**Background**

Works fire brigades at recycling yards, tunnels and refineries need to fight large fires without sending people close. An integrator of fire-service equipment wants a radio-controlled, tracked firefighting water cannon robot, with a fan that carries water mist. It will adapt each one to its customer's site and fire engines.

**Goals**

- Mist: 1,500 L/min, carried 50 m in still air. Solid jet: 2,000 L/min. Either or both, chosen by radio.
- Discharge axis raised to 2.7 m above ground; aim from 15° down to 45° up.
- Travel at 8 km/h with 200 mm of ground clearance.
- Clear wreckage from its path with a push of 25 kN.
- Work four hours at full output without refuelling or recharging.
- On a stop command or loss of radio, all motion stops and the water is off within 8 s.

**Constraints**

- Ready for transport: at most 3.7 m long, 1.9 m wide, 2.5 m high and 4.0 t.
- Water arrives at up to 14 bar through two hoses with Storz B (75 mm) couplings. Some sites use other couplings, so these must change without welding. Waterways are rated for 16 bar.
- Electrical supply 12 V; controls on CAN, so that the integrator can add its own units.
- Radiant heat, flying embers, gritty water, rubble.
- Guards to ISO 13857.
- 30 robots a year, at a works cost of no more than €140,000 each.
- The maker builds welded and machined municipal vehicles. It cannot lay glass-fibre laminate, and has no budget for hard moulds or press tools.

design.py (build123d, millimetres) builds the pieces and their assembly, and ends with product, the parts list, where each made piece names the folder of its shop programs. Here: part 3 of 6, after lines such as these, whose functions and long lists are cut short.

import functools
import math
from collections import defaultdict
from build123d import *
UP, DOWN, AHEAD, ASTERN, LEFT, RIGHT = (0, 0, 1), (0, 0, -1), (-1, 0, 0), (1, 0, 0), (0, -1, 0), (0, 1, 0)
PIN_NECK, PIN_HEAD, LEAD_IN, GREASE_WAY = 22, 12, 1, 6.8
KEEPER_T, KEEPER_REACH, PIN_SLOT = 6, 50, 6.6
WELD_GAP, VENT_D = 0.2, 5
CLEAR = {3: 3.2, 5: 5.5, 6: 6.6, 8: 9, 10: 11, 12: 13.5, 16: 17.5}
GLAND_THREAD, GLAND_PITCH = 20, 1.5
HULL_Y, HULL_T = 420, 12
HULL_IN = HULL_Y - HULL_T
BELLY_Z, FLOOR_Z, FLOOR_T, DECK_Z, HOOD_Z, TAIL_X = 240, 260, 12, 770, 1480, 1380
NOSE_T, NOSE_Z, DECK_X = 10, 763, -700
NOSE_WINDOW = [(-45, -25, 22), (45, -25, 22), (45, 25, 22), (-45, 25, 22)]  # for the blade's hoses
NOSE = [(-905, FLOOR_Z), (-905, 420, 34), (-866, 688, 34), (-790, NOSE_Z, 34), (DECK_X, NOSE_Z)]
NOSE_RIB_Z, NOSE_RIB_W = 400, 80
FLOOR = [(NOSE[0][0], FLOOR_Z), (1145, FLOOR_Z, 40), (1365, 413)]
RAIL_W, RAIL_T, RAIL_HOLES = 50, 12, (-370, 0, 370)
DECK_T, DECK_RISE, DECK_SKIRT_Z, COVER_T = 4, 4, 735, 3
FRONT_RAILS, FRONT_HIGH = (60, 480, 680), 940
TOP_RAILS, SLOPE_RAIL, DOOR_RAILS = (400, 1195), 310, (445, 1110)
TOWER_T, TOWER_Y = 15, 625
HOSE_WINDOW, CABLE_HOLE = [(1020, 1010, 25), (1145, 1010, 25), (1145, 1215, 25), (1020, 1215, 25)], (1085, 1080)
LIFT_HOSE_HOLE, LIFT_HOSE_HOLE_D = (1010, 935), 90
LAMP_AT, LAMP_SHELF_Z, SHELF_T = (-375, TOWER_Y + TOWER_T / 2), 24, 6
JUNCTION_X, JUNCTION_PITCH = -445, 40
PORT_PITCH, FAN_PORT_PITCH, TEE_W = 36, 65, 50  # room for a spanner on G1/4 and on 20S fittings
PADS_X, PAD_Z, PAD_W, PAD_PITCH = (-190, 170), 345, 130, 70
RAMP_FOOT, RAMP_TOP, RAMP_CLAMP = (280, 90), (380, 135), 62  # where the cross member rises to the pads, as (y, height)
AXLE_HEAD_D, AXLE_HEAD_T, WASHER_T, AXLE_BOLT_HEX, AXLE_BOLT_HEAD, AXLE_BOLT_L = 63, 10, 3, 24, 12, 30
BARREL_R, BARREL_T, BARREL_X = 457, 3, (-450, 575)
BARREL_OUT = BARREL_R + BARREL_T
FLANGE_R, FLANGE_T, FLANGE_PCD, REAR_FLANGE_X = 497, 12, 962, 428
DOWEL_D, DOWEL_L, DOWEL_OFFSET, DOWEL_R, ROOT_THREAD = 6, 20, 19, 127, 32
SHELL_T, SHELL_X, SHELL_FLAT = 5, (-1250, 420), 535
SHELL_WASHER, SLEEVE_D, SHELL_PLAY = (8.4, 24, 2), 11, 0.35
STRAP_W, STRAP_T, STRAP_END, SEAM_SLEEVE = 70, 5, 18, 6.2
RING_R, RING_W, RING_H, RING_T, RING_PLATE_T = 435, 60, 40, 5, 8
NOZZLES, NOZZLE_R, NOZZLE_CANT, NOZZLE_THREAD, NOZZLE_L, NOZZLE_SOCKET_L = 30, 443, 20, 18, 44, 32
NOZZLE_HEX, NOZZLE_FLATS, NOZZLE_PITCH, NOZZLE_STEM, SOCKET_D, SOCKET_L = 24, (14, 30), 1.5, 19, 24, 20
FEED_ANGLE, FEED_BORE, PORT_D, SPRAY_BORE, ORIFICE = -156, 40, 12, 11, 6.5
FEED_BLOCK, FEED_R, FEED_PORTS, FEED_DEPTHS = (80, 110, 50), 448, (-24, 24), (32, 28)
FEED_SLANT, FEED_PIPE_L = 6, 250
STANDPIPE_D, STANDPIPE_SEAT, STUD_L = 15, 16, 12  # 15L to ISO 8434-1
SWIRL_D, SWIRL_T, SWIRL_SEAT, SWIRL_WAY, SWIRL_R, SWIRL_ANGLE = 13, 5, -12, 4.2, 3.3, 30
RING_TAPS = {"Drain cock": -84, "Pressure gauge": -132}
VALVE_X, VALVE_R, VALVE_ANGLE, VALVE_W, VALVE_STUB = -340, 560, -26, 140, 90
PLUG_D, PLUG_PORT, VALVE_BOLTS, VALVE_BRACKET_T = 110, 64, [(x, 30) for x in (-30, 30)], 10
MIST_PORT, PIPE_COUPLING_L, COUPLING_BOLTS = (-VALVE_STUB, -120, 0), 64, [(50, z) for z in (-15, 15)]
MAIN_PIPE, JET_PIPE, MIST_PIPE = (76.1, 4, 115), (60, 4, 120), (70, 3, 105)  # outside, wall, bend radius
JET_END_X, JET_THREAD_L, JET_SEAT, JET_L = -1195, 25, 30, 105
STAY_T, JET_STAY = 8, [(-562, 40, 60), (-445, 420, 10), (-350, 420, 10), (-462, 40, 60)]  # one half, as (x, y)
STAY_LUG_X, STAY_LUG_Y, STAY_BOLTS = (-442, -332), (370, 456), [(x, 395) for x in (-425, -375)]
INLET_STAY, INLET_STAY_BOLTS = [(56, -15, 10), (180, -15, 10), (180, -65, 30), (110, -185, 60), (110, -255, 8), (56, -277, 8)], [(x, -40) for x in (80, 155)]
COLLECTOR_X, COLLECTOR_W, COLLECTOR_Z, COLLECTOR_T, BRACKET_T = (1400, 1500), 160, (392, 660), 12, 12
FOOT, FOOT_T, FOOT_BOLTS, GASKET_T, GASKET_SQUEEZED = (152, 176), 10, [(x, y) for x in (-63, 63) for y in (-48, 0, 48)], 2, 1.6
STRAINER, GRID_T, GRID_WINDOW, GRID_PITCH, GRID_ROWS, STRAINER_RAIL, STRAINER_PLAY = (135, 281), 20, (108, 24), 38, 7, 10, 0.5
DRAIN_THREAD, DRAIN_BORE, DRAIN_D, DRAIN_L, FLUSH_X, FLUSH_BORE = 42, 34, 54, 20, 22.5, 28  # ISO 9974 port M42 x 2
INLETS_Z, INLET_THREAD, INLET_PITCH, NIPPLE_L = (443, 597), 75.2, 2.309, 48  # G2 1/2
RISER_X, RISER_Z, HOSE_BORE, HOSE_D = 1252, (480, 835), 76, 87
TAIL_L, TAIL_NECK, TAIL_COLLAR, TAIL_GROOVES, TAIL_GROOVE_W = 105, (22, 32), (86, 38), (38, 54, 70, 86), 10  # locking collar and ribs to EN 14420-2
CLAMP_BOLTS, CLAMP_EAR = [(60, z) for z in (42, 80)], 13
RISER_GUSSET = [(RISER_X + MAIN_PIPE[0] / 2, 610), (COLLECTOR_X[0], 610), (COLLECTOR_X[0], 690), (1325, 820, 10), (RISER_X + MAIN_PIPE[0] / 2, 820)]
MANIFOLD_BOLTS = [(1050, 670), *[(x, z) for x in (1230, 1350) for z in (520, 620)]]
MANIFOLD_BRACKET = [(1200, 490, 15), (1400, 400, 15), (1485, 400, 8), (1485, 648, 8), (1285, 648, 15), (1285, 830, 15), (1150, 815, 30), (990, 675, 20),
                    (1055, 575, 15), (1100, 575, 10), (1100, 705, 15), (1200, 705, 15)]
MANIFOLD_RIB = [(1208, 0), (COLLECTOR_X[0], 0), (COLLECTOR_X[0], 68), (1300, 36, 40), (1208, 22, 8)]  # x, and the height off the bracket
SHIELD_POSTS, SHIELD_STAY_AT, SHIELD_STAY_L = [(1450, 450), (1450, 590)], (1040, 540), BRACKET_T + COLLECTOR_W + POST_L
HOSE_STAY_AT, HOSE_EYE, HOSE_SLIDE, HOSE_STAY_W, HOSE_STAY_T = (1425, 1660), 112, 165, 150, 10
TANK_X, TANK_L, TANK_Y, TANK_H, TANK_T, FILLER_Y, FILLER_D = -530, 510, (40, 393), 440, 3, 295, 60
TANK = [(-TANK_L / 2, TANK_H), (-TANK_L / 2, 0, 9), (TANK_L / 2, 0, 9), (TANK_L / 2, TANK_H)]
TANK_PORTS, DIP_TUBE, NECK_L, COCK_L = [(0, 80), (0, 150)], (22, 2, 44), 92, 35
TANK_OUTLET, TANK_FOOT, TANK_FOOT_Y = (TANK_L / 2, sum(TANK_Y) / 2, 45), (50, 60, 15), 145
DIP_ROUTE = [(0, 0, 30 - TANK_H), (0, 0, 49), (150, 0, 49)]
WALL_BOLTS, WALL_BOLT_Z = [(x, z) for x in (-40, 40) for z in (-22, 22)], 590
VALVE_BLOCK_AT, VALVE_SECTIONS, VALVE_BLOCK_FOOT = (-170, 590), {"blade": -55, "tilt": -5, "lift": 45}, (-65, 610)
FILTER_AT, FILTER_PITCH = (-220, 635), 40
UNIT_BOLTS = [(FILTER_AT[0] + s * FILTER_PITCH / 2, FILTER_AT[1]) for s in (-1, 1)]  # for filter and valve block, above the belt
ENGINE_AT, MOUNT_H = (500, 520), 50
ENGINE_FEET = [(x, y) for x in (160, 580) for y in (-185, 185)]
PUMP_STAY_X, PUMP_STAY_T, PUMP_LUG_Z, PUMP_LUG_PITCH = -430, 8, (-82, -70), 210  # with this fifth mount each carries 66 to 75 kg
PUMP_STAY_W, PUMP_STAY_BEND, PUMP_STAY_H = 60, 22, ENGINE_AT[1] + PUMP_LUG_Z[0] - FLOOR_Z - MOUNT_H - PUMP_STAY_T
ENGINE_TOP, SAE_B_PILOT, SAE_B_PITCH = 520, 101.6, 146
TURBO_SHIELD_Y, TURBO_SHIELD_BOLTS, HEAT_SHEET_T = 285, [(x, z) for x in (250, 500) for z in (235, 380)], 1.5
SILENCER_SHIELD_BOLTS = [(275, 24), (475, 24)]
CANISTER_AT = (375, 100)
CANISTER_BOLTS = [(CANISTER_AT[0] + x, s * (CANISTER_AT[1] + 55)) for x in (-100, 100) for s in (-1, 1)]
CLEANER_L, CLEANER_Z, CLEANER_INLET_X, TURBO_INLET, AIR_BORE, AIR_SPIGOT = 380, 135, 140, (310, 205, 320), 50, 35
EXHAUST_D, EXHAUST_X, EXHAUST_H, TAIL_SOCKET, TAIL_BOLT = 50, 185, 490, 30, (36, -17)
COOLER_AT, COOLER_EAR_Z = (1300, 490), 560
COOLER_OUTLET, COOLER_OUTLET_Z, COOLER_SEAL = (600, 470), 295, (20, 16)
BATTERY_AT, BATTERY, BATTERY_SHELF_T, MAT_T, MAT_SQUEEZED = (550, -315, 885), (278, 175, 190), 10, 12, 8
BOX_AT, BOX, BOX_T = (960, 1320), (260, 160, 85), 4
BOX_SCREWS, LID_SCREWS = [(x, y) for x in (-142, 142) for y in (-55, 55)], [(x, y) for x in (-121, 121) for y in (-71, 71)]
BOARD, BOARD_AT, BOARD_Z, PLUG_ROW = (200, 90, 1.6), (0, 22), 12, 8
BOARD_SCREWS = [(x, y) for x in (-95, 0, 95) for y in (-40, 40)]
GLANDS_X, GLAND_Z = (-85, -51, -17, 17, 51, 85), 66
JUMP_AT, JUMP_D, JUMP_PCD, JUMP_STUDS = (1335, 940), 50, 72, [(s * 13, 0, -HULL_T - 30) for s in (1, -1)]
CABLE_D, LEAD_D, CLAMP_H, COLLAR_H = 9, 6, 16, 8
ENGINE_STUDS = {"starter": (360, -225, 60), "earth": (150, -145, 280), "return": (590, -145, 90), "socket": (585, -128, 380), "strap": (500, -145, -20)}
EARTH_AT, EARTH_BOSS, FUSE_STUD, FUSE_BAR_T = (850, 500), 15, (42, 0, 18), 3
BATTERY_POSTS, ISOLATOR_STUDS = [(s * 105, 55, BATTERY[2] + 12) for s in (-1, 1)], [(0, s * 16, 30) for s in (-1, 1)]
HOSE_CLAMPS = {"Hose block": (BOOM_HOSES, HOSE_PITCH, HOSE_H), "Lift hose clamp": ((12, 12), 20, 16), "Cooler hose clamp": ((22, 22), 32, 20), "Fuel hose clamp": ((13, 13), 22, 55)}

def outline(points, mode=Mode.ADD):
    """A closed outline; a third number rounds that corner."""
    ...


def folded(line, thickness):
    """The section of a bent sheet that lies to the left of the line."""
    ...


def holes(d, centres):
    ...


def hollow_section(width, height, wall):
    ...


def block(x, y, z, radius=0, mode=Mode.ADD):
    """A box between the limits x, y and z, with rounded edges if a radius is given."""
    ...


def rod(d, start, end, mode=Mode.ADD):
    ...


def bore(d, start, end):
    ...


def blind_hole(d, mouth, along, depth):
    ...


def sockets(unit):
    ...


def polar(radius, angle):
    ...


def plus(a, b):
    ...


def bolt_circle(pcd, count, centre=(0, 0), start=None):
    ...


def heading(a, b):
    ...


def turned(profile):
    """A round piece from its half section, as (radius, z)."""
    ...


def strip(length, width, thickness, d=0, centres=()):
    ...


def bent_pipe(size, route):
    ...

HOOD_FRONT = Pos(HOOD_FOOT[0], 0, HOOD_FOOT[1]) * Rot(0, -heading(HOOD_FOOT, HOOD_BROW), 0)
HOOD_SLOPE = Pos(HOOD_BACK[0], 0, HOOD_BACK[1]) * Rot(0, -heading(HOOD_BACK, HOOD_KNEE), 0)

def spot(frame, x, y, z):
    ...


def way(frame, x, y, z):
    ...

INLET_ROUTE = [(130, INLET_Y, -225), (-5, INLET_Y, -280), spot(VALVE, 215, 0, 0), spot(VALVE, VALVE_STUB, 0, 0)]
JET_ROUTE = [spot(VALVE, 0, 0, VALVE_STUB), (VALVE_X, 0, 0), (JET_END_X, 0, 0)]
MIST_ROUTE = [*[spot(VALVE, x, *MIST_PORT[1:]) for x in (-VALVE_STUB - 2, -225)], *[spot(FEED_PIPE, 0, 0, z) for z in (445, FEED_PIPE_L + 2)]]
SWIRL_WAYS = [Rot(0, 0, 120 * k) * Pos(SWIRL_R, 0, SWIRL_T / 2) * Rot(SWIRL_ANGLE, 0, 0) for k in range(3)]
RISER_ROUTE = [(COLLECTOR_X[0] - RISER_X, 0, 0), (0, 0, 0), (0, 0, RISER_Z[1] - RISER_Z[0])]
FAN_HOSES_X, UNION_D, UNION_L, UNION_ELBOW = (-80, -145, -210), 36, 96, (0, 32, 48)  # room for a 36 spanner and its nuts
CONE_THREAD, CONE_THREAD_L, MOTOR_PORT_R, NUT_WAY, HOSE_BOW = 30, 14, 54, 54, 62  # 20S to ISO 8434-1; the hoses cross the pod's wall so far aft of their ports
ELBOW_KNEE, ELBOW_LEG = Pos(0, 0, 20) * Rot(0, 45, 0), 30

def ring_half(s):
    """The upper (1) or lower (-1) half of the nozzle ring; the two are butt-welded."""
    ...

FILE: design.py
def ring_ports(s):
    """Each port's bore and centre, and whether it lies in the front (-1) or the back (1) face."""
    ports = [(PORT_D, centre, -1) for centre in bolt_circle(2 * NOZZLE_R, NOZZLES)] + [(PORT_D, polar(RING_R, a), 1) for a in RING_TAPS.values()]
    ports += [(FEED_BORE, plus(polar(RING_R, FEED_ANGLE), polar(y, FEED_ANGLE + 90)), 1) for y in FEED_PORTS]
    return [port for port in ports if s * port[1][1] > 0]


def make_upper_nozzle_ring():
    return ring_half(1)


def make_lower_nozzle_ring():
    return ring_half(-1)


def ring_socket(start, end):
    r, out = NOZZLE_THREAD / 2, SOCKET_D / 2
    return turned([(r, start), (out, start), (out, end), (r, end)])


def make_tap_socket():
    return ring_socket(0, SOCKET_L)


def make_nozzle_socket():
    """Its mitred foot aims the nozzle inward, into the air stream."""
    with BuildPart() as p:
        add(ring_socket(-SOCKET_D, NOZZLE_SOCKET_L))
        split(bisect_by=Plane.XY.rotated((0, -NOZZLE_CANT, 0)))
    return p.part


def nozzle_profile(r_hex):
    r, seat, (low, high) = NOZZLE_THREAD / 2, SWIRL_D / 2, NOZZLE_FLATS
    return [(seat + 0.5, -NOZZLE_STEM), (r - 1, -NOZZLE_STEM), (r, 1 - NOZZLE_STEM), (r, -3), (r - 1.1, -3), (r - 1.1, 0), (11, 0), (11, low), (r_hex, low), (r_hex, high),
            (11, high), (11, NOZZLE_L - 8), (7, NOZZLE_L), (ORIFICE / 2, NOZZLE_L), (ORIFICE / 2, NOZZLE_L - 3.2), (SPRAY_BORE / 2, NOZZLE_L - 4),
            (SPRAY_BORE / 2, SWIRL_SEAT), (seat, SWIRL_SEAT), (seat, 0.5 - NOZZLE_STEM)]


def make_nozzle():
    """The water spins in its bore, and leaves the round orifice as a cone of mist: 50 L/min at 10 bar."""
    with BuildPart() as p:
        add(turned(nozzle_profile(NOZZLE_HEX)))
        with BuildSketch():
            RegularPolygon(NOZZLE_HEX / 2, 6, major_radius=False)
        extrude(amount=NOZZLE_L, both=True, mode=Mode.INTERSECT)
    return p.part


def swirl_profile():
    r = (SWIRL_D + 0.04) / 2
    return [(0, 0), (r, 0), (r, SWIRL_T - 0.3), (r - 0.3, SWIRL_T), (0, SWIRL_T)]


def make_swirl_disc():
    """Three skew holes spin the water, which presses the disc onto its seat in the nozzle."""
    with BuildPart() as p:
        add(turned(swirl_profile()))
        for hole in SWIRL_WAYS:
            bore(SWIRL_WAY, spot(hole, 0, 0, -SWIRL_T), spot(hole, 0, 0, SWIRL_T))
    return p.part


def jet_profile(r):
    """The pipe's end draws up against the seat behind the thread's relief."""
    relief = JET_PIPE[0] / 2 + 0.25
    return [(r, 0), (38, 0), (39, 1), (39, 40), (22, JET_L), (16, JET_L), (16, JET_L - 15), (26, JET_SEAT), (relief, JET_SEAT), (relief, JET_THREAD_L), (r, JET_THREAD_L)]


def make_jet_nozzle():  # 2000 L/min at 10 bar
    with BuildPart() as p:
        add(turned(jet_profile(JET_PIPE[0] / 2)))
        for s in (-1, 1):
            add(Plane((s * 39, 0, 35), z_dir=(-s, 0, 0)) * turned([(0, -1), (3, -1), (3, 4.5), (0, 6.3)]), mode=Mode.SUBTRACT)  # for a pin spanner
    return p.part


def make_stud_union():
    with BuildPart() as p:
        rod(NOZZLE_THREAD, (0, 0, -STUD_L), (0, 0, STANDPIPE_SEAT))
        for flats, start, length in ((24, 0, 10), (27, STANDPIPE_SEAT - 2, 17)):
            with BuildSketch(Plane.XY.offset(start)):
                RegularPolygon(flats / 2, 6, major_radius=False)
            extrude(amount=length)
        bore(STANDPIPE_D, (0, 0, STANDPIPE_SEAT), (0, 0, 2 * STANDPIPE_SEAT))
        bore(STANDPIPE_D - 4, (0, 0, -STUD_L), (0, 0, STANDPIPE_SEAT))
    return p.part


def make_drain_cock():
    with BuildPart() as p:
        rod(STANDPIPE_D, (0, 0, SOCKET_L + STANDPIPE_SEAT), (0, 0, 110))
        block((-13, 22), (-15, 15), (100, 135), 4)
        rod(16, (0, 0, 118), (56, 0, 118))
        block((40, 46), (-8, 8), (100, 150))
    return p.part


def make_pressure_gauge():
    with BuildPart() as p:
        rod(STANDPIPE_D, (0, 0, SOCKET_L + STANDPIPE_SEAT), (0, 0, 140))
        rod(80, (-14, 0, 165), (22, 0, 165))
        bore(70, (19, 0, 165), (22, 0, 165))
    return p.part


def make_inlet_pipe():
    return bent_pipe(MAIN_PIPE, INLET_ROUTE)


def make_jet_pipe():
    return bent_pipe(JET_PIPE, JET_ROUTE)


def make_mist_pipe():
    return bent_pipe(MIST_PIPE, MIST_ROUTE)


def make_feed_pipe():
    """Its mitred foot lays it along the cone."""
    d, wall, _ = MIST_PIPE
    with BuildPart() as p:
        rod(d, (0, 0, -10), (0, 0, FEED_PIPE_L))
        bore(d - 2 * wall, (0, 0, -10), (0, 0, FEED_PIPE_L))
        split(bisect_by=Plane.XY.rotated((0, -FEED_SLANT, 0)))
    return p.part


def make_feed_block():
    """Forks the pipe's bore into two ports of the narrow ring."""
    with BuildPart() as p:
        add(strip(*FEED_BLOCK))
        for y in FEED_PORTS:
            blind_hole(FEED_BORE, (RING_R - FEED_R, y, 0), UP, FEED_DEPTHS[0])
        blind_hole(PLUG_PORT, (0, 0, FEED_BLOCK[2]), DOWN, FEED_DEPTHS[1])
    return p.part


def make_riser():
    return bent_pipe(MAIN_PIPE, RISER_ROUTE)


def make_riser_gusset():
    with BuildPart() as p:
        with BuildSketch():
            outline(RISER_GUSSET)
        extrude(amount=SHELF_T / 2, both=True)
    return p.part


def make_hose_tail():
    r, out, (low, high), (collar, top) = MAIN_PIPE[0] / 2 - MAIN_PIPE[1] - 1, HOSE_BORE / 2, TAIL_NECK, TAIL_COLLAR
    ribs = [c for z in TAIL_GROOVES for c in ((out + 1, z), (out - 1, z), (out - 1, z + TAIL_GROOVE_W), (out + 1, z + TAIL_GROOVE_W))]
    return turned([(r, 0), (40, 0), (48, 8), (48, low), (out, low), (out, high), (collar / 2, high), (collar / 2, top), *ribs[1:],
                   (out + 1, TAIL_L - 6), (out - 2, TAIL_L), (r, TAIL_L)])


def make_hose_clamp():
    """One of two shells. Its rim hooks behind the tail's collar and bears the hose's 7.3 kN at 16 bar; its ribs press the hose into the tail's grooves."""
    (low, high), r, end, (x, _) = TAIL_NECK, HOSE_D / 2, TAIL_L - 5, CLAMP_BOLTS[0]
    ribs = [c for z in TAIL_GROOVES[:0:-1] for c in ((r, z + TAIL_GROOVE_W), (r - 2, z + TAIL_GROOVE_W / 2), (r, z))]
    with BuildPart() as p:
        rod(100, (0, 0, low + 2), (0, 0, end))
        block((-x - 10, x + 10), (-CLAMP_EAR, CLAMP_EAR), (low + 6, end - 6), 2)
        add(turned([(0, 0), (HOSE_BORE / 2, 0), (HOSE_BORE / 2, high), (r, high), *ribs[::-1], (r, TAIL_L), (0, TAIL_L)]), mode=Mode.SUBTRACT)
        split(bisect_by=Plane.ZX.offset(1))
        for x, z in CLAMP_BOLTS:
            bore(CLEAR[8], (x, 0, z), (x, CLAMP_EAR, z))
            bore(8, (-x, 0, z), (-x, CLAMP_EAR, z))
    return p.part


def make_water_valve():
    """Inlet along x, jet port up, mist port by a swept elbow on the left, actuator in front.
    Its gear motor runs from a capacitor store. When the supply fails, a relay drops and sends it to the shut place's cam switch, whatever the bus says."""
    with BuildPart() as p:
        half, (mist, wall, _) = (-VALVE_W / 2, VALVE_W / 2), MIST_PIPE
        block(half, half, half, 14)
        bore(mist - 2 * wall, (0, 0, 0), (0, half[0], 0))
        add(bent_pipe((mist, wall, 48), [(0, half[0], 0), (0, *MIST_PORT[1:]), MIST_PORT]))
        rod(60, (0, 0, 0), (-125, 0, 0))
        block((-200, -110), (-60, 60), (-50, 50), 10)
        sockets("Water valve")
        for (d, wall, _), out in ((MAIN_PIPE, ASTERN), (JET_PIPE, UP)):
            rod(d, Vector(out) * half[1], Vector(out) * VALVE_STUB)
            bore(d - 2 * wall, (0, 0, 0), Vector(out) * VALVE_STUB)
        bore(PLUG_D, (-48, 0, 0), (48, 0, 0))
        bore(20, (0, 0, 0), (-150, 0, 0))
        for x, z in VALVE_BOLTS:
            bore(10, (x, half[1], z), (x, half[1] - 14, z))
    return p.part


def make_valve_plug():
    """Its two side ports stand at right angles, as the outlets do. Shut lies between jet and mist, so closing either never opens the other."""
    with BuildPart() as p:
        rod(PLUG_D - 0.1, (-47.9, 0, 0), (47.9, 0, 0))
        rod(19.9, (0, 0, 0), (-149, 0, 0))
        bore(68, (-35, 0, 0), (48, 0, 0))
        for side in (LEFT, DOWN):
            bore(PLUG_PORT, Vector(side) * 5, Vector(side) * PLUG_D)
    return p.part


def make_pipe_coupling():
    """A slit casing that two bolts draw shut. It grips and seals two plain pipe ends, with up to 5 of gap and 4 degrees between them."""
    with BuildPart() as p:
        r, end = MIST_PIPE[0] / 2, PIPE_COUPLING_L / 2
        add(turned([(r, -end), (r + 8, -end, 3), (r + 8, end, 3), (r, end)]))
        block((r + 4, r + 24), (-CLAMP_EAR, CLAMP_EAR), (4 - end, end - 4))
        block((0, r + 24), (-1, 1), (-end, end), mode=Mode.SUBTRACT)
        for x, z in COUPLING_BOLTS:
            bore(CLEAR[8], (x, 0, z), (x, -CLAMP_EAR, z))
            bore(8, (x, 0, z), (x, CLAMP_EAR, z))
    return p.part


def make_valve_bracket():
    """Welded along the barrel and to its front flange."""
    front, top = BARREL_X[0] + FLANGE_T - VALVE_X, VALVE_R - math.sqrt(BARREL_OUT ** 2 - (VALVE_W / 2) ** 2)
    with BuildPart() as p:
        with BuildSketch():
            outline([(front, top), (front, 60), (-55, 12, 10), (55, 12, 10), (55, top)])
            holes(CLEAR[10], VALVE_BOLTS)
        extrude(amount=VALVE_BRACKET_T)
    return p.part


def make_jet_stay():
    """Lies edge-on in the air stream. It takes the jet's 2600 N off the pipe at 45 MPa, and hands them to the barrel's two sides as shear."""
    with BuildPart() as p:
        with BuildSketch():
            outline(JET_STAY + [(x, -y, r) for x, y, r in JET_STAY[::-1]])
            holes(CLEAR[10], [(x, s * y) for x, y in STAY_BOLTS for s in (-1, 1)])
        extrude(amount=STAY_T)
    return p.part


def make_stay_lug():
    with BuildPart() as p:
        block(STAY_LUG_X, STAY_LUG_Y, (-FLANGE_T / 2, FLANGE_T / 2))
        with Locations(*STAY_BOLTS):
            Hole(10 / 2)
    return p.part


def make_inlet_stay():
    """Hands the hose's weight and pull from the inlet pipe to the cradle."""
    with BuildPart() as p:
        with BuildSketch():
            outline(INLET_STAY)
            holes(CLEAR[10], INLET_STAY_BOLTS)
        extrude(amount=STAY_T)
    return p.part


def make_collector():
    with BuildPart() as p:
        depth, (z0, z1) = COLLECTOR_X[1] - COLLECTOR_X[0], COLLECTOR_Z
        with BuildSketch():
            hollow_section(depth, COLLECTOR_W, COLLECTOR_T)
        extrude(amount=z1 - z0)
        for z in INLETS_Z:
            bore(62, (0, 0, z - z0), (depth, 0, z - z0))
        bore(68, (0, 0, RISER_Z[0] - z0), (-depth, 0, RISER_Z[0] - z0))
    return p.part


def make_collector_cap():
    with BuildPart() as p:
        with BuildSketch():
            RectangleRounded(COLLECTOR_X[1] - COLLECTOR_X[0] - 4, COLLECTOR_W - 4, 2 * COLLECTOR_T - 2)
        extrude(amount=RING_PLATE_T)
    return p.part


def foot_plate(thickness, bolt_hole, open_through=True):
    with BuildPart() as p:
        with BuildSketch():
            RectangleRounded(*FOOT, 2 * COLLECTOR_T)
            holes(bolt_hole, FOOT_BOLTS)
            if open_through:
                RectangleRounded(COLLECTOR_X[1] - COLLECTOR_X[0] - 2 * COLLECTOR_T, COLLECTOR_W - 2 * COLLECTOR_T, COLLECTOR_T, mode=Mode.SUBTRACT)
            else:
                holes(FLUSH_BORE, [(FLUSH_X, 0)])
        extrude(amount=thickness)
    return p.part


def make_collector_flange():
    return foot_plate(COLLECTOR_T, 10)


def make_collector_gasket():
    return foot_plate(GASKET_T, CLEAR[10])


def make_collector_foot():
    """Unbolted, it lets the strainer slide out. Its port drains the riser and flushes out loose grit."""
    return foot_plate(FOOT_T, CLEAR[10], False)


def drain_profile(r=DRAIN_THREAD / 2):
    return [(r, 0), (DRAIN_D / 2, 0), (DRAIN_D / 2, DRAIN_L - LEAD_IN), (DRAIN_D / 2 - LEAD_IN, DRAIN_L), (r, DRAIN_L)]


def make_flush_socket():
    return turned(drain_profile())


def make_tank_socket():
    return turned(drain_profile())


def make_screw_plug():
    with BuildPart() as p:
        add(turned([(0, -16), (DRAIN_THREAD / 2, -16), (DRAIN_THREAD / 2, 0), (25, 0), (25, 6.5, 1), (0, 6.5)]))
        with BuildSketch(Plane.XY.offset(6.5)):
            RegularPolygon(11, 6, major_radius=False)
        extrude(amount=-10, mode=Mode.SUBTRACT)
    return p.part


def make_strainer():
    with BuildPart() as p:
        with BuildSketch():
            Rectangle(*STRAINER)
            with GridLocations(6, GRID_PITCH, GRID_WINDOW[0] // 6, GRID_ROWS):
                SlotOverall(GRID_WINDOW[1], 3, rotation=90, mode=Mode.SUBTRACT)
        extrude(amount=COVER_T)
    return p.part


def make_strainer_grid():
    """Backs the slotted sheet, so that it bears 16 bar when it is choked."""
    with BuildPart() as p:
        with BuildSketch():
            Rectangle(*STRAINER)
            with GridLocations(0, GRID_PITCH, 1, GRID_ROWS):
                RectangleRounded(*GRID_WINDOW, 2, mode=Mode.SUBTRACT)
        extrude(amount=GRID_T)
    return p.part


def make_strainer_rail():
    """Welded at its ends, on the side away from the strainer."""
    return strip(STRAINER_RAIL, STRAINER_RAIL, COLLECTOR_Z[1] - COLLECTOR_Z[0] - 1)


def make_inlet_nipple():
    r = INLET_THREAD / 2
    return turned([(31, 0), (41, 0), (41, 20), (r - 2, 20), (r - 2, 25), (r, 25), (r, NIPPLE_L - 2), (r - 2, NIPPLE_L), (31, NIPPLE_L)])


def make_coupling():
    """Storz B, DIN 14308."""
    with BuildPart() as p:
        r = INLET_THREAD / 2
        add(turned([(r, 0), (46, 0), (46, 62), (63, 68, 4), (63, 100, 4), (32, 100), (32, 30), (r, 30)]))
        for s in (-1, 1):
            block((-14, 14), (s * 40, s * 52), (96, 114), 2)
    return p.part


def make_manifold_bracket():
    with BuildPart() as p:
        with BuildSketch():
            outline(MANIFOLD_BRACKET)
            holes(12, MANIFOLD_BOLTS)
        extrude(amount=BRACKET_T)
    return p.part


def make_manifold_rib():
    """Two carry the hoses' drag from the collector to both rows of bolts: 50 MPa in a turn, 110 when a snagged hose stalls the tracks."""
    with BuildPart() as p:
        with BuildSketch():
            outline(MANIFOLD_RIB)
        extrude(amount=BRACKET_T / 2, both=True)
    return p.part


def make_shield():
    with BuildPart() as p:
        with BuildSketch(Plane.YZ.offset(1205)):
            folded([(72, 366), (0, 366, 35), (0, 674, 35), (72, 674)], COVER_T)
        extrude(amount=310)
        with BuildSketch(Plane.XZ):
            outline([(1205, 596), (930, 608, 10), (940, 522, 20), (1035, 448, 40), (1205, 424)])
        extrude(amount=COVER_T)
        for x, z in [*SHIELD_POSTS, SHIELD_STAY_AT]:
            bore(CLEAR[8], (x, 0, z), (x, -COVER_T, z))
    return p.part


# Under the covers

def make_tank_trough():
    with BuildPart() as p:
        with BuildSketch(Plane.XZ.offset(TANK_T - TANK_Y[1])):
            folded(TANK, TANK_T)
        extrude(amount=TANK_Y[1] - TANK_Y[0] - 2 * TANK_T)
        bore(DRAIN_BORE, TANK_OUTLET, (0, *TANK_OUTLET[1:]))
    return p.part


def make_tank_end():
    with BuildPart() as p:
        with BuildSketch():
            outline(TANK)
        extrude(amount=TANK_T)
    return p.part


def make_tank_lid():
    with BuildPart() as p:
        with BuildSketch():
            with Locations((0, sum(TANK_Y) / 2)):
                Rectangle(TANK_L, TANK_Y[1] - TANK_Y[0])
            holes(FILLER_D - 10, [(0, FILLER_Y)])
            holes(DIP_TUBE[0] + WELD_GAP, TANK_PORTS)
        extrude(amount=TANK_T)
    return p.part


def make_tank_pad():
    return strip(130, 90, HULL_IN - TANK_Y[1], 10, WALL_BOLTS)


def make_tank_foot():
    return strip(*TANK_FOOT, CLEAR[10], [(0, 0)])


def make_suction_cock():
    with BuildPart() as p:
        with BuildSketch():
            RegularPolygon(27.5, 6, major_radius=False)
        extrude(amount=85)
        rod(DRAIN_THREAD, (0, 0, 0), (0, 0, -16))
        block((-40, -26), (-8, 8), (10, 75), 3)
    return p.part


def make_dip_tube():
    return bent_pipe(DIP_TUBE, DIP_ROUTE)


def make_tank_cock():
    with BuildPart() as p:
        with BuildSketch(Plane.XY.offset(-16)):
            RegularPolygon(15, 6, major_radius=False)
        extrude(amount=16 + COCK_L)
        bore(DIP_TUBE[0], (0, 0, 0), (0, 0, -16))
        block((-5, 5), (14, 22), (-25, 22), 2)
    return p.part


def make_filler_neck():
    r = FILLER_D / 2
    return turned([(r - 5, 0), (r, 0), (r, NECK_L - 21), (r - 2, NECK_L - 21), (r - 2, NECK_L - 16), (r, NECK_L - 16), (r, NECK_L - 1.5), (r - 1.5, NECK_L), (r - 5, NECK_L)])


def make_filler_cap():
    with BuildPart() as p:
        add(turned([(FILLER_D / 2, -14), (44, -14), (44, 6, 4), (0, 6), (0, 0), (FILLER_D / 2, 0)]))
        block((-38, 38), (-6, 6), (2, 16), 3)
        rod(6, (0, 0, 1), (0, 0, -400))  # dipstick
    return p.part


def make_engine():
    """Four-cylinder turbo diesel; the origin is the middle of the pump face."""
    with BuildPart() as p:
        foot = FLOOR_Z + MOUNT_H - ENGINE_AT[1]
        rod(400, (0, 0, 0), (110, 0, 0))  # flywheel housing
        block((100, 640), (-135, 135), (-110, 330), 15)  # crankcase
        block((190, 600), (-110, 110), (-235, -90), 20)  # sump
        block((120, 630), (-115, 115), (310, 440), 10)  # head
        block((140, 610), (-80, 80), (420, ENGINE_TOP - 10), 22)  # rocker cover
        block((220, 530), (-170, 170), (ENGINE_TOP - 16, ENGINE_TOP))  # carrier of silencer and air cleaner
        for s in (-1, 1):
            rod(64, (200, s * 160, 380), (545, s * 160, 380))  # manifolds
            for x in (230, 325, 420, 515):
                rod(42, (x, s * 100, 380), (x, s * 160, 380))
        rod(130, TURBO_INLET, (440, *TURBO_INLET[1:]))  # turbocharger
        rod(AIR_BORE, TURBO_INLET, (TURBO_INLET[0] - AIR_SPIGOT, *TURBO_INLET[1:]))
        rod(54, (CANISTER_AT[0], 205, 320), (CANISTER_AT[0], 205, ENGINE_TOP - 107))
        for x, z in TURBO_SHIELD_BOLTS:
            rod(20, (x, 130, z), (x, TURBO_SHIELD_Y, z))
            bore(8, (x, TURBO_SHIELD_Y, z), (x, TURBO_SHIELD_Y - 16, z))
        block((200, 370), (-175, -130), (170, 300), 6)  # control unit
        block((225, 325), (-180, -130), (115, 160), 4)  # start and glow relays
        rod(95, (205, -170, 60), (390, -170, 60))  # starter
        rod(130, (490, -190, 225), (650, -190, 225))  # alternator
        rod(90, (400, 120, 60), (400, 235, 60))  # oil filter
        rod(150, (630, 0, 0), (675, 0, 0))  # pulley
        rod(110, (630, 0, 280), (715, 0, 280))  # water pump
        with Locations(*[Pos(698, 0, 280) * Rot(60 * k, 0, 0) * Pos(0, 0, 125) * Rot(0, 0, 20) for k in range(6)]):
            Box(4, 56, 170)
        for x, y in ENGINE_FEET:
            s = math.copysign(1, y)
            block((x - 35, x + 35), (s * 112, y + s * 30), (foot, foot + 12))
            block((x - 35, x + 35), (s * 112, s * 130), (foot, -80))
            bore(CLEAR[12], (x, y, foot), (x, y, foot + 12))
        bore(SAE_B_PILOT, (0, 0, 0), (12, 0, 0))
        bore(22.3, (0, 0, 0), (50, 0, 0))
        for s in (-1, 1):
            bore(12, (0, s * SAE_B_PITCH / 2, 0), (25, s * SAE_B_PITCH / 2, 0))
        for x, y, z in ENGINE_STUDS.values():
            rod(20, (x, y + 15, z), (x, y, z))
            rod(8, (x, y, z), (x, y - 16, z))
        sockets("Engine")
        for x, y in CANISTER_BOLTS + SILENCER_SHIELD_BOLTS:
            bore(8, (x, y, ENGINE_TOP), (x, y, ENGINE_TOP - 16))
    return p.part


def canister(d, length):
    """A drum along x on a foot, whose bolts lie to its +y side."""
    block((-130, 130), (-30, 70), (0, 6))
    block((-110, 110), (-25, 25), (0, 60))
    with Locations(Pos(0, 0, 45 + d / 2) * Rot(0, 90, 0)):
        add(turned([(0, -length / 2), (d / 2, -length / 2, 15), (d / 2, length / 2, 15), (0, length / 2)]))
    for x in (-100, 100):
        bore(CLEAR[8], (x, 55, 0), (x, 55, 6))


def make_silencer():
    with BuildPart() as p:
        canister(170, 480)
        rod(EXHAUST_D, (EXHAUST_X, 0, 150), (EXHAUST_X, 0, EXHAUST_H))
        rod(50, (0, 0, 130), (0, 135, 130))
        rod(48, (0, 105, 130), (0, 105, -107))
    return p.part


def make_tail_bend():
    """Turns the exhaust aft and below the level, so no water falls in. A bolt draws its slit socket shut."""
    with BuildPart() as p:
        add(bent_pipe((EXHAUST_D + 3, 1.5, 55), [(0, 0, -TAIL_SOCKET), (0, 0, 75), (130, 0, 45)]))
        x, z = TAIL_BOLT
        block((-x - 9, -EXHAUST_D / 2), (-8, 8), (z - 11, z + 11))
        block((-x - 9, 0), (-1, 1), (-TAIL_SOCKET, -2), mode=Mode.SUBTRACT)
        bore(CLEAR[8], (-x, 0, z), (-x, -8, z))
        bore(8, (-x, 0, z), (-x, 8, z))
    return p.part


def make_air_cleaner():
    """It draws upward under the skirt of its rain cap, and delivers at its front end."""
    with BuildPart() as p:
        canister(180, CLEANER_L)
        with Locations((CLEANER_INLET_X, 0, 0)):
            add(turned([(0, 150), (35, 150), (35, 312), (73, 312, 18), (73, 262), (75, 262), (75, 314, 20), (0, 322)]))
        rod(AIR_BORE, (0, 0, CLEANER_Z), (CLEANER_L / 2 + AIR_SPIGOT, 0, CLEANER_Z))
    return p.part


def make_turbo_shield():
    """Stands between turbocharger and manifold on one side and the oil hoses on the other."""
    y = TURBO_SHIELD_Y
    with BuildPart() as p:
        with BuildSketch(Plane.YZ.offset(185)):
            folded([(y - 35, 680), (y, 645, 3), (y, 205, 3), (y - 50, 155)], HEAT_SHEET_T)
        extrude(amount=370)
        for x, z in TURBO_SHIELD_BOLTS:
            bore(CLEAR[8], (x, y, z), (x, y + HEAT_SHEET_T, z))
    return p.part


def make_silencer_shield():
    with BuildPart() as p:
        with BuildSketch(Plane.YZ.offset(CANISTER_AT[0])):
            folded([(2, 240), (2, 0, 4.5), (42, 0)], HEAT_SHEET_T)
        extrude(amount=225, both=True)
        for x, y in SILENCER_SHIELD_BOLTS:
            bore(CLEAR[8], (x, y, 0), (x, y, HEAT_SHEET_T))
    return p.part


def pump_stay_line():
    """The underside of the bent bar, as (y, z)."""
    half = [(50, 0, PUMP_STAY_BEND + PUMP_STAY_T / 2), (65, PUMP_STAY_H, PUMP_STAY_BEND - PUMP_STAY_T / 2), (PUMP_LUG_PITCH / 2 + 25, PUMP_STAY_H)]
    return [(-y, *rest) for y, *rest in half[::-1]] + half


def make_pump_stay():
    """Carries the pumps' tail on a mount like the engine's; 65 Nm are left on their flange."""
    with BuildPart() as p:
        with BuildSketch(Plane.YZ):
            folded(pump_stay_line(), PUMP_STAY_T)
        extrude(amount=PUMP_STAY_W / 2, both=True)
        bore(CLEAR[12], (0, 0, 0), (0, 0, PUMP_STAY_T))
        for x, y in bolt_circle(PUMP_LUG_PITCH, 2):
            bore(10, (x, y, PUMP_STAY_H), (x, y, PUMP_STAY_H + PUMP_STAY_T))
    return p.part


def make_engine_mount():
    return turned([(0, -FLOOR_T), (6, -FLOOR_T), (6, 0), (38, 0), (38, 4), (33, MOUNT_H / 2), (38, MOUNT_H - 4), (38, MOUNT_H), (6, MOUNT_H), (6, MOUNT_H - 16), (0, MOUNT_H - 16)])


def make_pump_stack():
    """Two travel pumps, the fan pump and the gear pump, on an SAE B flange."""
    with BuildPart() as p:
        with BuildSketch(Plane.YZ):
            SlotOverall(SAE_B_PITCH + 34, 60)
            Circle(62)
            holes(CLEAR[12], [(s * SAE_B_PITCH / 2, 0) for s in (-1, 1)])
        extrude(amount=-15)
        rod(SAE_B_PILOT - 0.05, (9, 0, 0), (-600, 0, 0))
        rod(22.2, (0, 0, 0), (41, 0, 0))
        for x in (-225, -385):
            block((x, x + 150), (-85, 85), (-80, 85), 14)
            block((x + 35, x + 120), (-55, 55), (80, 125), 6)
        block((-525, -400), (-70, 70), (-70, 75), 14)
        block((-630, -540), (-55, 55), (-60, 60), 18)
        block((-305, -215), (-135, 135), (-20, 30), 8)  # elbows of the travel lines
        block((PUMP_STAY_X - 22, PUMP_STAY_X + 22), (-PUMP_LUG_PITCH / 2 - 15, PUMP_LUG_PITCH / 2 + 15), PUMP_LUG_Z)
        for x, y in bolt_circle(PUMP_LUG_PITCH, 2, (PUMP_STAY_X, 0)):
            bore(CLEAR[10], (x, y, PUMP_LUG_Z[0]), (x, y, PUMP_LUG_Z[1]))
        sockets("Pump stack")
    return p.part


def on_valve_block(x, z):
    return x - VALVE_BLOCK_AT[0], VALVE_BLOCK_AT[1] - z


def make_valve_block():
    with BuildPart() as p:
        block((-95, 85), (-60, 55), (0, 100), 4)
        for x in VALVE_SECTIONS.values():
            block((x - 22, x + 22), (-150, -50), (15, 85), 5)
            rod(34, (x, 50, 50), (x, 90, 50))
        sockets("Valve block")
        x, y = on_valve_block(*VALVE_BLOCK_FOOT)
        block((80, x + 15), (y - 20, y + 20), (0, 12))
        bore(CLEAR[10], (x, y, 0), (x, y, 12))
        for x, y in (on_valve_block(*c) for c in UNIT_BOLTS):
            bore(10, (x, y, 0), (x, y, 18))
    return p.part


def make_oil_filter():
    with BuildPart() as p:
        block((-45, 45), (-35, 35), (0, 130), 6)
        rod(88, (0, -30, 72), (0, -200, 72))
        for x, y in bolt_circle(FILTER_PITCH, 2, start=0):
            bore(10, (x, y, 0), (x, y, 18))
    return p.part


def cooler_outlet():
    with BuildSketch() as rim:
        Rectangle(*(side + 2 * COOLER_SEAL[0] for side in COOLER_OUTLET))
        Rectangle(*COOLER_OUTLET, mode=Mode.SUBTRACT)
    return rim.sketch


def make_cooler_seal():
    """On the rear door; it keeps the hot air from turning back into the bay."""
    with BuildPart() as p:
        extrude(cooler_outlet(), amount=COOLER_SEAL[1])
    return p.part


def make_cooler():
    """Radiator and oil cooler side by side in one frame."""
    with BuildPart() as p:
        block((-25, 25), (-390, 390), (0, 6))
        for y in ((-320, 90), (100, 320)):
            block((-35, 35), (y[0] + 10, y[1] - 10), (50, 540))
            block((-45, 45), y, (3, 60), 8)
            block((-45, 45), y, (530, 590), 8)
        block((0, 6), (-390, 390), (COOLER_EAR_Z - 25, COOLER_EAR_Z + 25))
        for y in RAIL_HOLES[::2]:
            bore(CLEAR[8], (0, y, 0), (0, y, 6))
            bore(CLEAR[8], (0, y, COOLER_EAR_Z), (6, y, COOLER_EAR_Z))
        block((-62, -35), (-310, 310), (58, 542))  # cowl round the engine's fan
        rod(456, (-60, 0, 310), (-112, 0, 310))
        block((-59, -35), (-307, 307), (61, 529), mode=Mode.SUBTRACT)
        bore(450, (-50, 0, 310), (-112, 0, 310))
        block((-35, 35), (75, 115), (50, 540))
        with BuildSketch(Plane.YZ.offset(30)):  # outlet frame
            with Locations((0, COOLER_OUTLET_Z)):
                add(cooler_outlet())
        extrude(amount=TAIL_X - RAIL_T - COOLER_AT[0] - 30)
    return p.part


def make_cooler_lug():
    return strip(2 * (HULL_IN - RAIL_HOLES[2]), RAIL_W, RAIL_T, 8, [(0, 0)])


def make_battery():
    with BuildPart() as p:
        length, width, height = BATTERY
        block((-length / 2, length / 2), (-width / 2, width / 2), (0, height), 5)
        for y in ((-80, -40.1), (0.1, 80)):
            block((8 - length / 2, length / 2 - 8), y, (height, height + 5))
        for x, y, z in BATTERY_POSTS:
            rod(22, (x, y, height), (x, y, z))
            rod(8, (x, y, z), (x, y, z + 14))
    return p.part


def make_battery_fuse():
    """A cube fuse on a short bar, straight on the plus post."""
    x, y, z = FUSE_STUD
    with BuildPart() as p:
        block((-11, x), (-11, 11), (0, FUSE_BAR_T))
        block((x - 14, x + 14), (-14, 14), (-5, z), 2)
        rod(8, FUSE_STUD, (x, y, z + 16))
        bore(CLEAR[8], (0, 0, 0), (0, 0, FUSE_BAR_T))
    return p.part

def make_earth_stud():
    return turned([(0, 0), (11, 0), (11, EARTH_BOSS), (4, EARTH_BOSS), (4, EARTH_BOSS + 16), (0, EARTH_BOSS + 16)])


def strap_holes():
    return [(s * (BATTERY[0] / 2 + 28), -20) for s in (-1, 1)]


def make_battery_shelf():
    return strip(BATTERY[0] + 102, 2 * (HULL_IN + BATTERY_AT[1]), BATTERY_SHELF_T, 8, strap_holes())


def make_battery_mat():
    return strip(BATTERY[0] - 12, BATTERY[1] - 12, MAT_T)


def make_battery_strap():
    with BuildPart() as p:
        x, z = BATTERY[0] / 2 + 0.5, BATTERY[2] + MAT_SQUEEZED
        with BuildSketch(Plane.XZ):
            folded([(-x - 45, 0), (-x, 0, 7), (-x, z, 4), (x, z, 4), (x, 0, 7), (x + 45, 0)], COVER_T)
        extrude(amount=40)
        for x, y in strap_holes():
            bore(CLEAR[8], (x, y, 0), (x, y, COVER_T))
    return p.part


def make_control_box():
    with BuildPart() as p:
        length, width, height = BOX
        with BuildSketch():
            RectangleRounded(length + 44, 130, 8)
            holes(CLEAR[6], BOX_SCREWS)
        extrude(amount=BOX_T)
        with BuildSketch():
            RectangleRounded(length, width, 8)
        extrude(amount=height)
        with BuildSketch(Plane.XY.offset(BOX_T)):
            Rectangle(length - 2 * BOX_T, width - 2 * BOX_T)
            holes(16, LID_SCREWS)
        extrude(amount=height, mode=Mode.SUBTRACT)
        for x, y in LID_SCREWS:
            bore(6, (x, y, height), (x, y, height - 14))
        for x, y in (plus(BOARD_AT, c) for c in BOARD_SCREWS):
            rod(7, (x, y, BOX_T), (x, y, BOARD_Z))
            bore(3, (x, y, BOX_T), (x, y, BOARD_Z))
        for x in GLANDS_X:
            bore(GLAND_THREAD, (x, -width / 2, GLAND_Z), (x, BOX_T - width / 2, GLAND_Z))
    return p.part


def make_box_lid():
    with BuildPart() as p:
        with BuildSketch():
            RectangleRounded(*BOX[:2], 8)
            holes(CLEAR[6], LID_SCREWS)
        extrude(amount=BOX_T)
    return p.part


def make_controller_board():
    with BuildPart() as p:
        with BuildSketch():
            Rectangle(*BOARD[:2])
            holes(CLEAR[3], BOARD_SCREWS)
            holes(1.8, [(GLANDS_X[2] + 3.48, PLUG_ROW - 8.47)])  # key of the Mega-Fit header
        extrude(amount=BOARD[2])
    return p.part


def gland(d):
    r, thread_r = d / 2 + 0.1, GLAND_THREAD / 2
    return turned([(r, -10), (thread_r, -10), (thread_r, 0), (13, 0), (13, 22, 4), (r, 22)])


def make_gland():
    return gland(CABLE_D)


def make_lead_gland():
    return gland(LEAD_D)


def make_radio():
    with BuildPart() as p:
        add(strip(195, 50, BOX_T, CLEAR[6], [(-85, 0), (85, 0)]))
        block((-72, 72), (-45, 45), (0, 50), 6)
        sockets("Radio")
    return p.part


def make_stop_button():
    with BuildPart() as p:
        add(turned([(0, -45), (10, -45), (10, -13), (11, -13), (11, 0), (17, 0), (17, 12), (10, 12), (10, 20), (22, 20), (22, 34, 8), (0, 36)]))
        sockets("Stop button")
    return p.part


def make_aerial():
    with BuildPart() as p:
        add(turned([(0, -13), (11, -13), (11, 0), (40, 0), (34, 32, 14), (0, 32)]))
        sockets("Aerial")
    return p.part


def make_isolator():
    with BuildPart() as p:
        add(turned([(0, -HULL_T - 10), (11, -HULL_T - 10), (11, 0), (30, 0), (30, 30, 3), (0, 30)]))
        block((-10, 10), (-3, 3), (-HULL_T - 40, -HULL_T), 2)  # key
        block((-38, -28), (-3.15, 3.15), (14.6, 15.4))  # fused outlet, DIN 46244 tab
        for x, y, z in ISOLATOR_STUDS:
            rod(8, (x, y, z), (x, y, z + 16))
    return p.part


def make_jump_socket():
    """Starts the engine or charges the battery from outside, wherever the boom stands."""
    with BuildPart() as p:
        with BuildSketch():
            RectangleRounded(66, 66, 7)
            holes(CLEAR[6], bolt_circle(JUMP_PCD, 4))
        extrude(amount=BOX_T)
        add(turned([(0, JUMP_STUDS[0][2]), (JUMP_D / 2, JUMP_STUDS[0][2]), (JUMP_D / 2, 22), (27, 22), (27, 36, 4), (0, 36)]))
        for x, y, z in JUMP_STUDS:
            rod(8, (x, y, z), (x, y, z - 16))
    return p.part


def make_junction_box():
    with BuildPart() as p:
        block((-32, 32), (-38, 38), (-115, 0), 5)
        sockets("Junction box")
        for s in (-1, 1):
            bore(6, (0, s * JUNCTION_PITCH / 2, 0), (0, s * JUNCTION_PITCH / 2, -12))
    return p.part


def flat_unit(length, height):
    with BuildPart() as p:
        add(strip(24, 92, BOX_T, CLEAR[6], [(0, -38), (0, 38)]))
        block((-length / 2, length / 2), (-30, 30), (0, height), 3)
    return p.part


def make_inclinometer():
    return flat_unit(44, 30)


def make_splitter():
    with BuildPart() as p:
        add(flat_unit(50, 36))
        sockets("Splitter")
    return p.part


def clamp_block(bores, pitch, height):  # a weld plate and two screwed halves
    with BuildPart() as p:
        with BuildSketch(Plane.YZ):
            with Locations((0, (height + pitch / 2) / 2)):
                Rectangle(pitch * len(bores) + 4, height + pitch / 2)
            for k, d in enumerate(bores):
                holes(d, [((k - (len(bores) - 1) / 2) * pitch, height)])
        extrude(amount=10, both=True)
    return p.part


def make_cable_clamp():
    return clamp_block([CABLE_D + 0.2], 20, CLAMP_H)


def make_heavy_clamp():
    return clamp_block([10.3], 20, CLAMP_H)


def make_lead_clamp():
    return clamp_block([LEAD_D + 0.2], 20, CLAMP_H)


def grommet(hole, wall):
    """It lines a hole in a wall that lies under z = 0."""
    r = hole / 2
    return turned([(r - 3, -wall - 2), (r + 1.5, -wall - 2), (r + 1.5, -wall), (r, -wall), (r, 0), (r + 5, 0), (r + 5, 3), (r - 3, 3, 2)])


def make_stay_grommet():
    """A full round bead, on which the hose slides."""
    r, middle = HOSE_EYE / 2, -HOSE_STAY_T / 2
    with BuildPart() as p:
        with BuildSketch(mode=Mode.PRIVATE) as eye:
            SlotCenterToCenter(HOSE_SLIDE, HOSE_EYE)
        with BuildSketch(Plane.YZ):
            outline([(r - 9, middle - 10, 8), (r + 1.5, middle - 10), (r + 1.5, -HOSE_STAY_T), (r, -HOSE_STAY_T), (r, 0), (r + 6, 0), (r + 6, middle + 10, 3), (r - 9, middle + 10, 10)])
        sweep(path=eye.wire())
    return p.part


def make_tower_grommet():
    return grommet(LIFT_HOSE_HOLE_D, HULL_T + TOWER_T)


def window_trim(window, wall):
    with BuildPart() as p:
        for inset, start, end, mode in ((0, -wall, 0, Mode.ADD), (-5, 0, 3, Mode.ADD), (-1.5, -wall - 2, -wall, Mode.ADD), (3, -wall - 2, 3, Mode.SUBTRACT)):
            with BuildSketch(Plane.XY.offset(start)):
                outline(window)
                if inset:
                    offset(amount=-inset)
            extrude(amount=end - start, mode=mode)
    return p.part


def make_nose_grommet():
    return window_trim(NOSE_WINDOW, NOSE_T)


def make_edge_trim():
    return window_trim(HOSE_WINDOW, HULL_T + TOWER_T)


def make_bulkhead_union():
    """Its elbow swivels under pressure, so that tilting does not twist the hose"""
    with BuildPart() as p:
        Cylinder(CONE_THREAD / 2, UNION_L)
        Cylinder((UNION_D - 0.2) / 2, UNION_L - 36)
        block((-16, 16), (-16, 16), (UNION_ELBOW[2] - 16, UNION_ELBOW[2] + 16), 4)
        rod(30, (0, 0, UNION_ELBOW[2]), UNION_ELBOW)
    return p.part


def make_hose_elbow():
    with BuildPart() as p:
        with BuildSketch(Plane.XY.offset(-CONE_THREAD_L)):
            RegularPolygon(18, 6, major_radius=False, rotation=30)
        extrude(amount=24)
        rod(24, (0, 0, 0), ELBOW_KNEE.position)
        with Locations(ELBOW_KNEE):
            add(turned([(0, -13), (13, -13, 12), (13, ELBOW_LEG - 16), (CONE_THREAD / 2, ELBOW_LEG - 16), (CONE_THREAD / 2, ELBOW_LEG), (0, ELBOW_LEG)]))
        bore(CONE_THREAD, (0, 0, 0), (0, 0, -CONE_THREAD_L))
    return p.part


def make_tee_block():
    """Two galleries, one above the other, each with a port on three sides."""
    return strip(TEE_W, TEE_W, 2 * PORT_PITCH)


def make_hose_block(piece):
    hoses, pitch, height = HOSE_CLAMPS[piece]
    return clamp_block([d + 0.5 for d in hoses], pitch, height)


# Standard parts

def make_bolt(d, length):
    flats, head = {8: (13, 5.3), 10: (16, 6.4), 12: (18, 7.5), 16: (24, 10)}[d]
    with BuildPart() as p:
        with BuildSketch():
            RegularPolygon(flats / 2, 6, major_radius=False)
        extrude(amount=head)
        rod(d, (0, 0, 0), (0, 0, -length))
    return p.part


def make_screw(d, length):
    across, head, edge, key = {3: (5.5, 3, 0.3, 2.5), 4.8: (9.5, 3.7, 2, 3), 6: (10.5, 3.3, 2.6, 4), 8: (14, 4.4, 3.6, 5)}[d]
    with BuildPart() as p:
        add(turned([(0, -length), (d / 2, -length), (d / 2, 0), (across / 2, 0), (across / 2, head, edge), (0, head)]))
        with BuildSketch(Plane.XY.offset(head)):
            RegularPolygon(key / 2, 6, major_radius=False)
        extrude(amount=-0.6 * head, mode=Mode.SUBTRACT)
    return p.part


def make_nut(d, flats, height):
    with BuildPart() as p:
        with BuildSketch():
            RegularPolygon(flats / 2, 6, major_radius=False)
            Circle(d / 2, mode=Mode.SUBTRACT)
        extrude(amount=height)
    return p.part


def make_washer(d):
    with BuildPart() as p:
        with BuildSketch():
            Circle({10: 25, 12: 40, 16: 50}[d] / 2)
            Circle((d + 1) / 2, mode=Mode.SUBTRACT)
        extrude(amount=WASHER_T)
    return p.part


def make_dowel():
    r = DOWEL_D / 2
    return turned([(0, 0), (r - 0.6, 0), (r, 0.6), (r, DOWEL_L - 0.6), (r - 0.6, DOWEL_L), (0, DOWEL_L)])


def make_trim_screw():
    with BuildPart() as p:
        rod(12, (0, 0, 0), (0, 0, -16))
        with BuildSketch():
            RegularPolygon(3, 6, major_radius=False)
        extrude(amount=-6, mode=Mode.SUBTRACT)
    return p.part


def sleeved_washer(length):
    """Its sleeve passes through the shell, so the screw clamps on metal. Tighten to 7 Nm only: that puts 110 N/mm2 on the sleeve."""
    (hole, d, thickness), r = SHELL_WASHER, SLEEVE_D / 2
    return turned([(hole / 2, -length), (r, -length), (r, 0), (d / 2, 0), (d / 2, thickness), (hole / 2, thickness)])


def make_shell_washer():
    return sleeved_washer(SHELL_T)


def make_sliding_washer():
    return sleeved_washer(SHELL_T + SHELL_PLAY)


def make_seam_washer():
    return sleeved_washer(SEAM_SLEEVE)


def make_clinch_nut():
    return turned([(3, -0.9), (4.35, -0.9), (4.35, 0), (5.5, 0), (5.5, 4), (3, 4)])


# Where each copy stands, what it moves with, what joins it, and the step that puts it

places, place_of, bodies, joins = defaultdict(list), {}, defaultdict(list, frame=[]), []
SIDES = {-1: "left", 1: "right"}
ORIGIN, FLIP = Location(), Rot(180, 0, 0)


def at(piece, body, *spots):
    names = [f"{piece}-{k}" for k, _ in enumerate(spots, len(places[piece]) + 1)]
    places[piece] += spots
    place_of.update(zip(names, spots))
    bodies[body] += names
    return names


def upright(y, centre=(0, 0), angle=0):
    """A piece's x-y plane stood up as the side view, its z pointing left."""
    return Pos(centre[0], y, centre[1]) * Rot(90, 0, 0) * Rot(0, 0, angle)


def plate(s, inner, thickness, centre=(0, 0)):
    """An upright plate on side s, with its inner face so far from the middle."""
    return upright(-inner if s < 0 else inner + thickness, centre)


def facing(s, y, centre, angle=0):
    """On the plane y, with z pointing to side s and x at the angle of the side view."""
    return upright(y, centre, angle) * (FLIP if s > 0 else ORIGIN)


def across(x):
    return Plane.YZ.offset(x).location


def aimed(a, b, y):
    """At a, with z pointing to b, both in the side view."""
    return Pos(a[0], y, a[1]) * Rot(0, 90 - heading(a, b), 0)


def radial(frame, radius, count, z):
    return [frame * Rot(0, 0, 360 * (k + 0.5) / count) * Pos(radius, 0, z) * Rot(0, 90, 0) for k in range(count)]


def join(kind, names, *others):
    joins.extend([a, b, kind] for a in names for group in others for b in group)
    return names


def put(names, source, travel=400):
    return [{"put": list(names), "from": list(source), "travel": travel}]


def axial(names, travel=60, axis=(0, 0, 1)):
    """Each copy comes in along an axis of its own."""
    lots = defaultdict(list)
    for name in names:
        lots[tuple(round(v, 6) + 0 for v in way(place_of[name], *axis))].append(name)
    return [step for source, lot in lots.items() for step in put(lot, source, travel)]


def group(name, steps, source, travel=1000):
    return [{"group": name, "steps": steps}, *put(["@" + name], source, travel)]


def screws(piece, body, spots, *more, travel=45):
    """Screwed in along their axes; more is the way by which they reach a shut-in place."""
    steps = axial(at(piece, body, *spots), travel)
    return [{"put": step["put"], "path": [[travel * v for v in step["from"]], *more]} for step in steps] if more else steps


def shell_screws(spots, play=0, washer="Shell washer"):
    spots = [p * Pos(0, 0, play) for p in spots]
    return axial(at(washer, "fan", *spots), 20) + screws("Screw M8x16", "fan", [p * Pos(0, 0, SHELL_WASHER[2]) for p in spots])


def pattern(frame, centres, z=0):
    return [frame * Pos(x, y, z) for x, y in centres]


def pinned(piece, body, place, travel, bolt="Bolt M10x16"):
    return (axial(at(piece, body, place), travel) + [{"put": at("Keeper", body, place), "path": [way(place, 27 if piece == "Small pin" else 35, 0, 0), way(place, 0, 0, 30)]}]
            + screws(bolt, body, [place * Pos(KEEPER_REACH, 0, KEEPER_T)]) + axial(at("Grease nipple", body, place * Pos(0, 0, PIN_HEAD)), 20))


def bushes(host, body, length, ends=(ORIGIN, FLIP), piece="Bush"):
    return axial(join("press", at(piece, body, *[place_of[host] * end * Pos(0, 0, length / 2) for end in ends]), [host]))


def hose_clamp(body, tail, angle):
    shells = [place_of[tail] * Rot(0, 0, angle + turn) for turn in (0, 180)]
    steps = axial(join("clamp", at("Hose clamp", body, *shells), [tail]), 20, RIGHT)
    steps = [{"put": step["put"], "path": [[20 * v for v in step["from"]], way(shells[0], 0, 0, 100)]} for step in steps]
    return steps + screws("Bolt M8x25", body, [shell * Pos(x, CLAMP_EAR, z) * Rot(-90, 0, 0) for shell in shells for x, z in CLAMP_BOLTS], travel=30)


def clamped(cable, body, host, *spots):
    """Weld-on clamps, listed in the order in which that cable passes them."""
    piece = "Heavy clamp" if cable == "battery" else "Cable clamp" if cable in ("power", "radio", "engine", "valves", "boom", "fan") else "Lead clamp"
    names = join("weld", at(piece, body, *spots), host)
    clamps[cable] += names
    return [step for name in names for step in axial([name], 30)]


def hinge(name, on, moves, centre, y=0, **more):
    return {"name": name, "type": "hinge", "on": on, "moves": moves, "at": [centre[0], y, centre[1]], "axis": [0, 1, 0], **more}


joints, loops, couples, order, clamps = [], [], [], [], defaultdict(list)


def ram(piece, name, on, moves, foot, eye, y, turn=0):
    """A cylinder between two bodies: its two parts, its joints and its loop."""
    barrel = at(f"{piece} barrel", f"{name} barrel", aimed(foot, eye, y) * Rot(0, 0, turn))
    plunger = at(f"{piece} rod", f"{name} rod", aimed(foot, eye, y) * Pos(0, 0, math.dist(foot, eye)))
    joints.append(hinge(f"{name} swing", on, f"{name} barrel", foot, y))
    joints.append({"name": f"{name} stroke", "type": "slide", "on": f"{name} barrel", "moves": f"{name} rod", "at": [eye[0], y, eye[1]],
                   "axis": way(aimed(foot, eye, y), 0, 0, 1)})
    loops.append({"between": [f"{name} rod", moves], "at": [eye[0], y, eye[1]], "axis": [0, 1, 0]})
    return barrel + plunger


def side_view(frame, centre):
    return spot(frame, centre[0], 0, centre[1])[::2]


# The hull is welded up from its floor.
floor = at("Floor", "frame", ORIGIN)
hull_sides = {-1: at("Left hull side", "frame", plate(-1, HULL_IN, HULL_T)), 1: at("Right hull side", "frame", plate(1, HULL_IN, HULL_T))}
nose = join("weld", at("Nose plate", "frame", ORIGIN), floor, *hull_sides.values())
RAILS = [*[HOOD_FRONT * Pos(x, 0, 0) for x in FRONT_RAILS], *[Pos(x, 0, HOOD_Z) for x in TOP_RAILS], HOOD_SLOPE * Pos(SLOPE_RAIL, 0, 0),
         *[Pos(TAIL_X, 0, z) * Rot(0, 90, 0) for z in DOOR_RAILS], Pos(COOLER_AT[0], 0, COOLER_AT[1])]
cross_member = join("weld", at("Cross member", "frame", Pos(0, 0, FLOOR_Z) * across(PADS_X[1])), floor, *hull_sides.values())
order += [{"put": floor}] + put(cross_member, UP)
for s in SIDES:
    order += put(join("weld", hull_sides[s], floor), (0, s, 0))
SLOPE = Pos(FLOOR[1][0], 0, FLOOR_Z) * Rot(0, -heading(*FLOOR[1:]), 0)
lift_tee, = join("weld", at("Tee block", "frame", facing(1, -HULL_IN, (1040, 440))), hull_sides[-1])
lift_feed = join("weld", at("Lift hose clamp", "frame", *[facing(1, -HULL_IN, (x, 410)) for x in (300, 720)]), hull_sides[-1])
lift_crossing = join("weld", at("Lift hose clamp", "frame", SLOPE * Pos(110, 0, 0) * Rot(0, 0, 90)), floor)
lift_crossing += join("weld", at("Lift hose clamp", "frame", facing(-1, HULL_IN, (1170, 700), 120)), hull_sides[1])
cooler_clamps = join("weld", at("Cooler hose clamp", "frame", *[Pos(x, 345, FLOOR_Z) for x in (430, 800)]), floor)
RAMP = Pos(PADS_X[1], RAMP_FOOT[0], FLOOR_Z + RAMP_FOOT[1]) * Rot(heading(RAMP_FOOT, RAMP_TOP), 0, 0)
cooler_clamps = join("weld", at("Cooler hose clamp", "frame", RAMP * Pos(0, RAMP_CLAMP, 0)), cross_member) + cooler_clamps
order += [{"put": [name], "path": [way(place_of[name], 0, 0, 30), [0, 0, 1300]]} for name in (lift_tee, *lift_feed, *lift_crossing, *cooler_clamps)]
order += put(nose, AHEAD) + axial(join("weld", at("Cross rail", "frame", *[r * Pos(0, 0, -RAIL_T) for r in RAILS]), *hull_sides.values()), 100)
order += put(join("weld", at("Nose rib", "frame", Pos(NOSE[0][0] + NOSE_T + NOSE_RIB_W / 2, 0, NOSE_RIB_Z)), nose, *hull_sides.values()), (1, 0, 1), 700)
tower_webs = {}
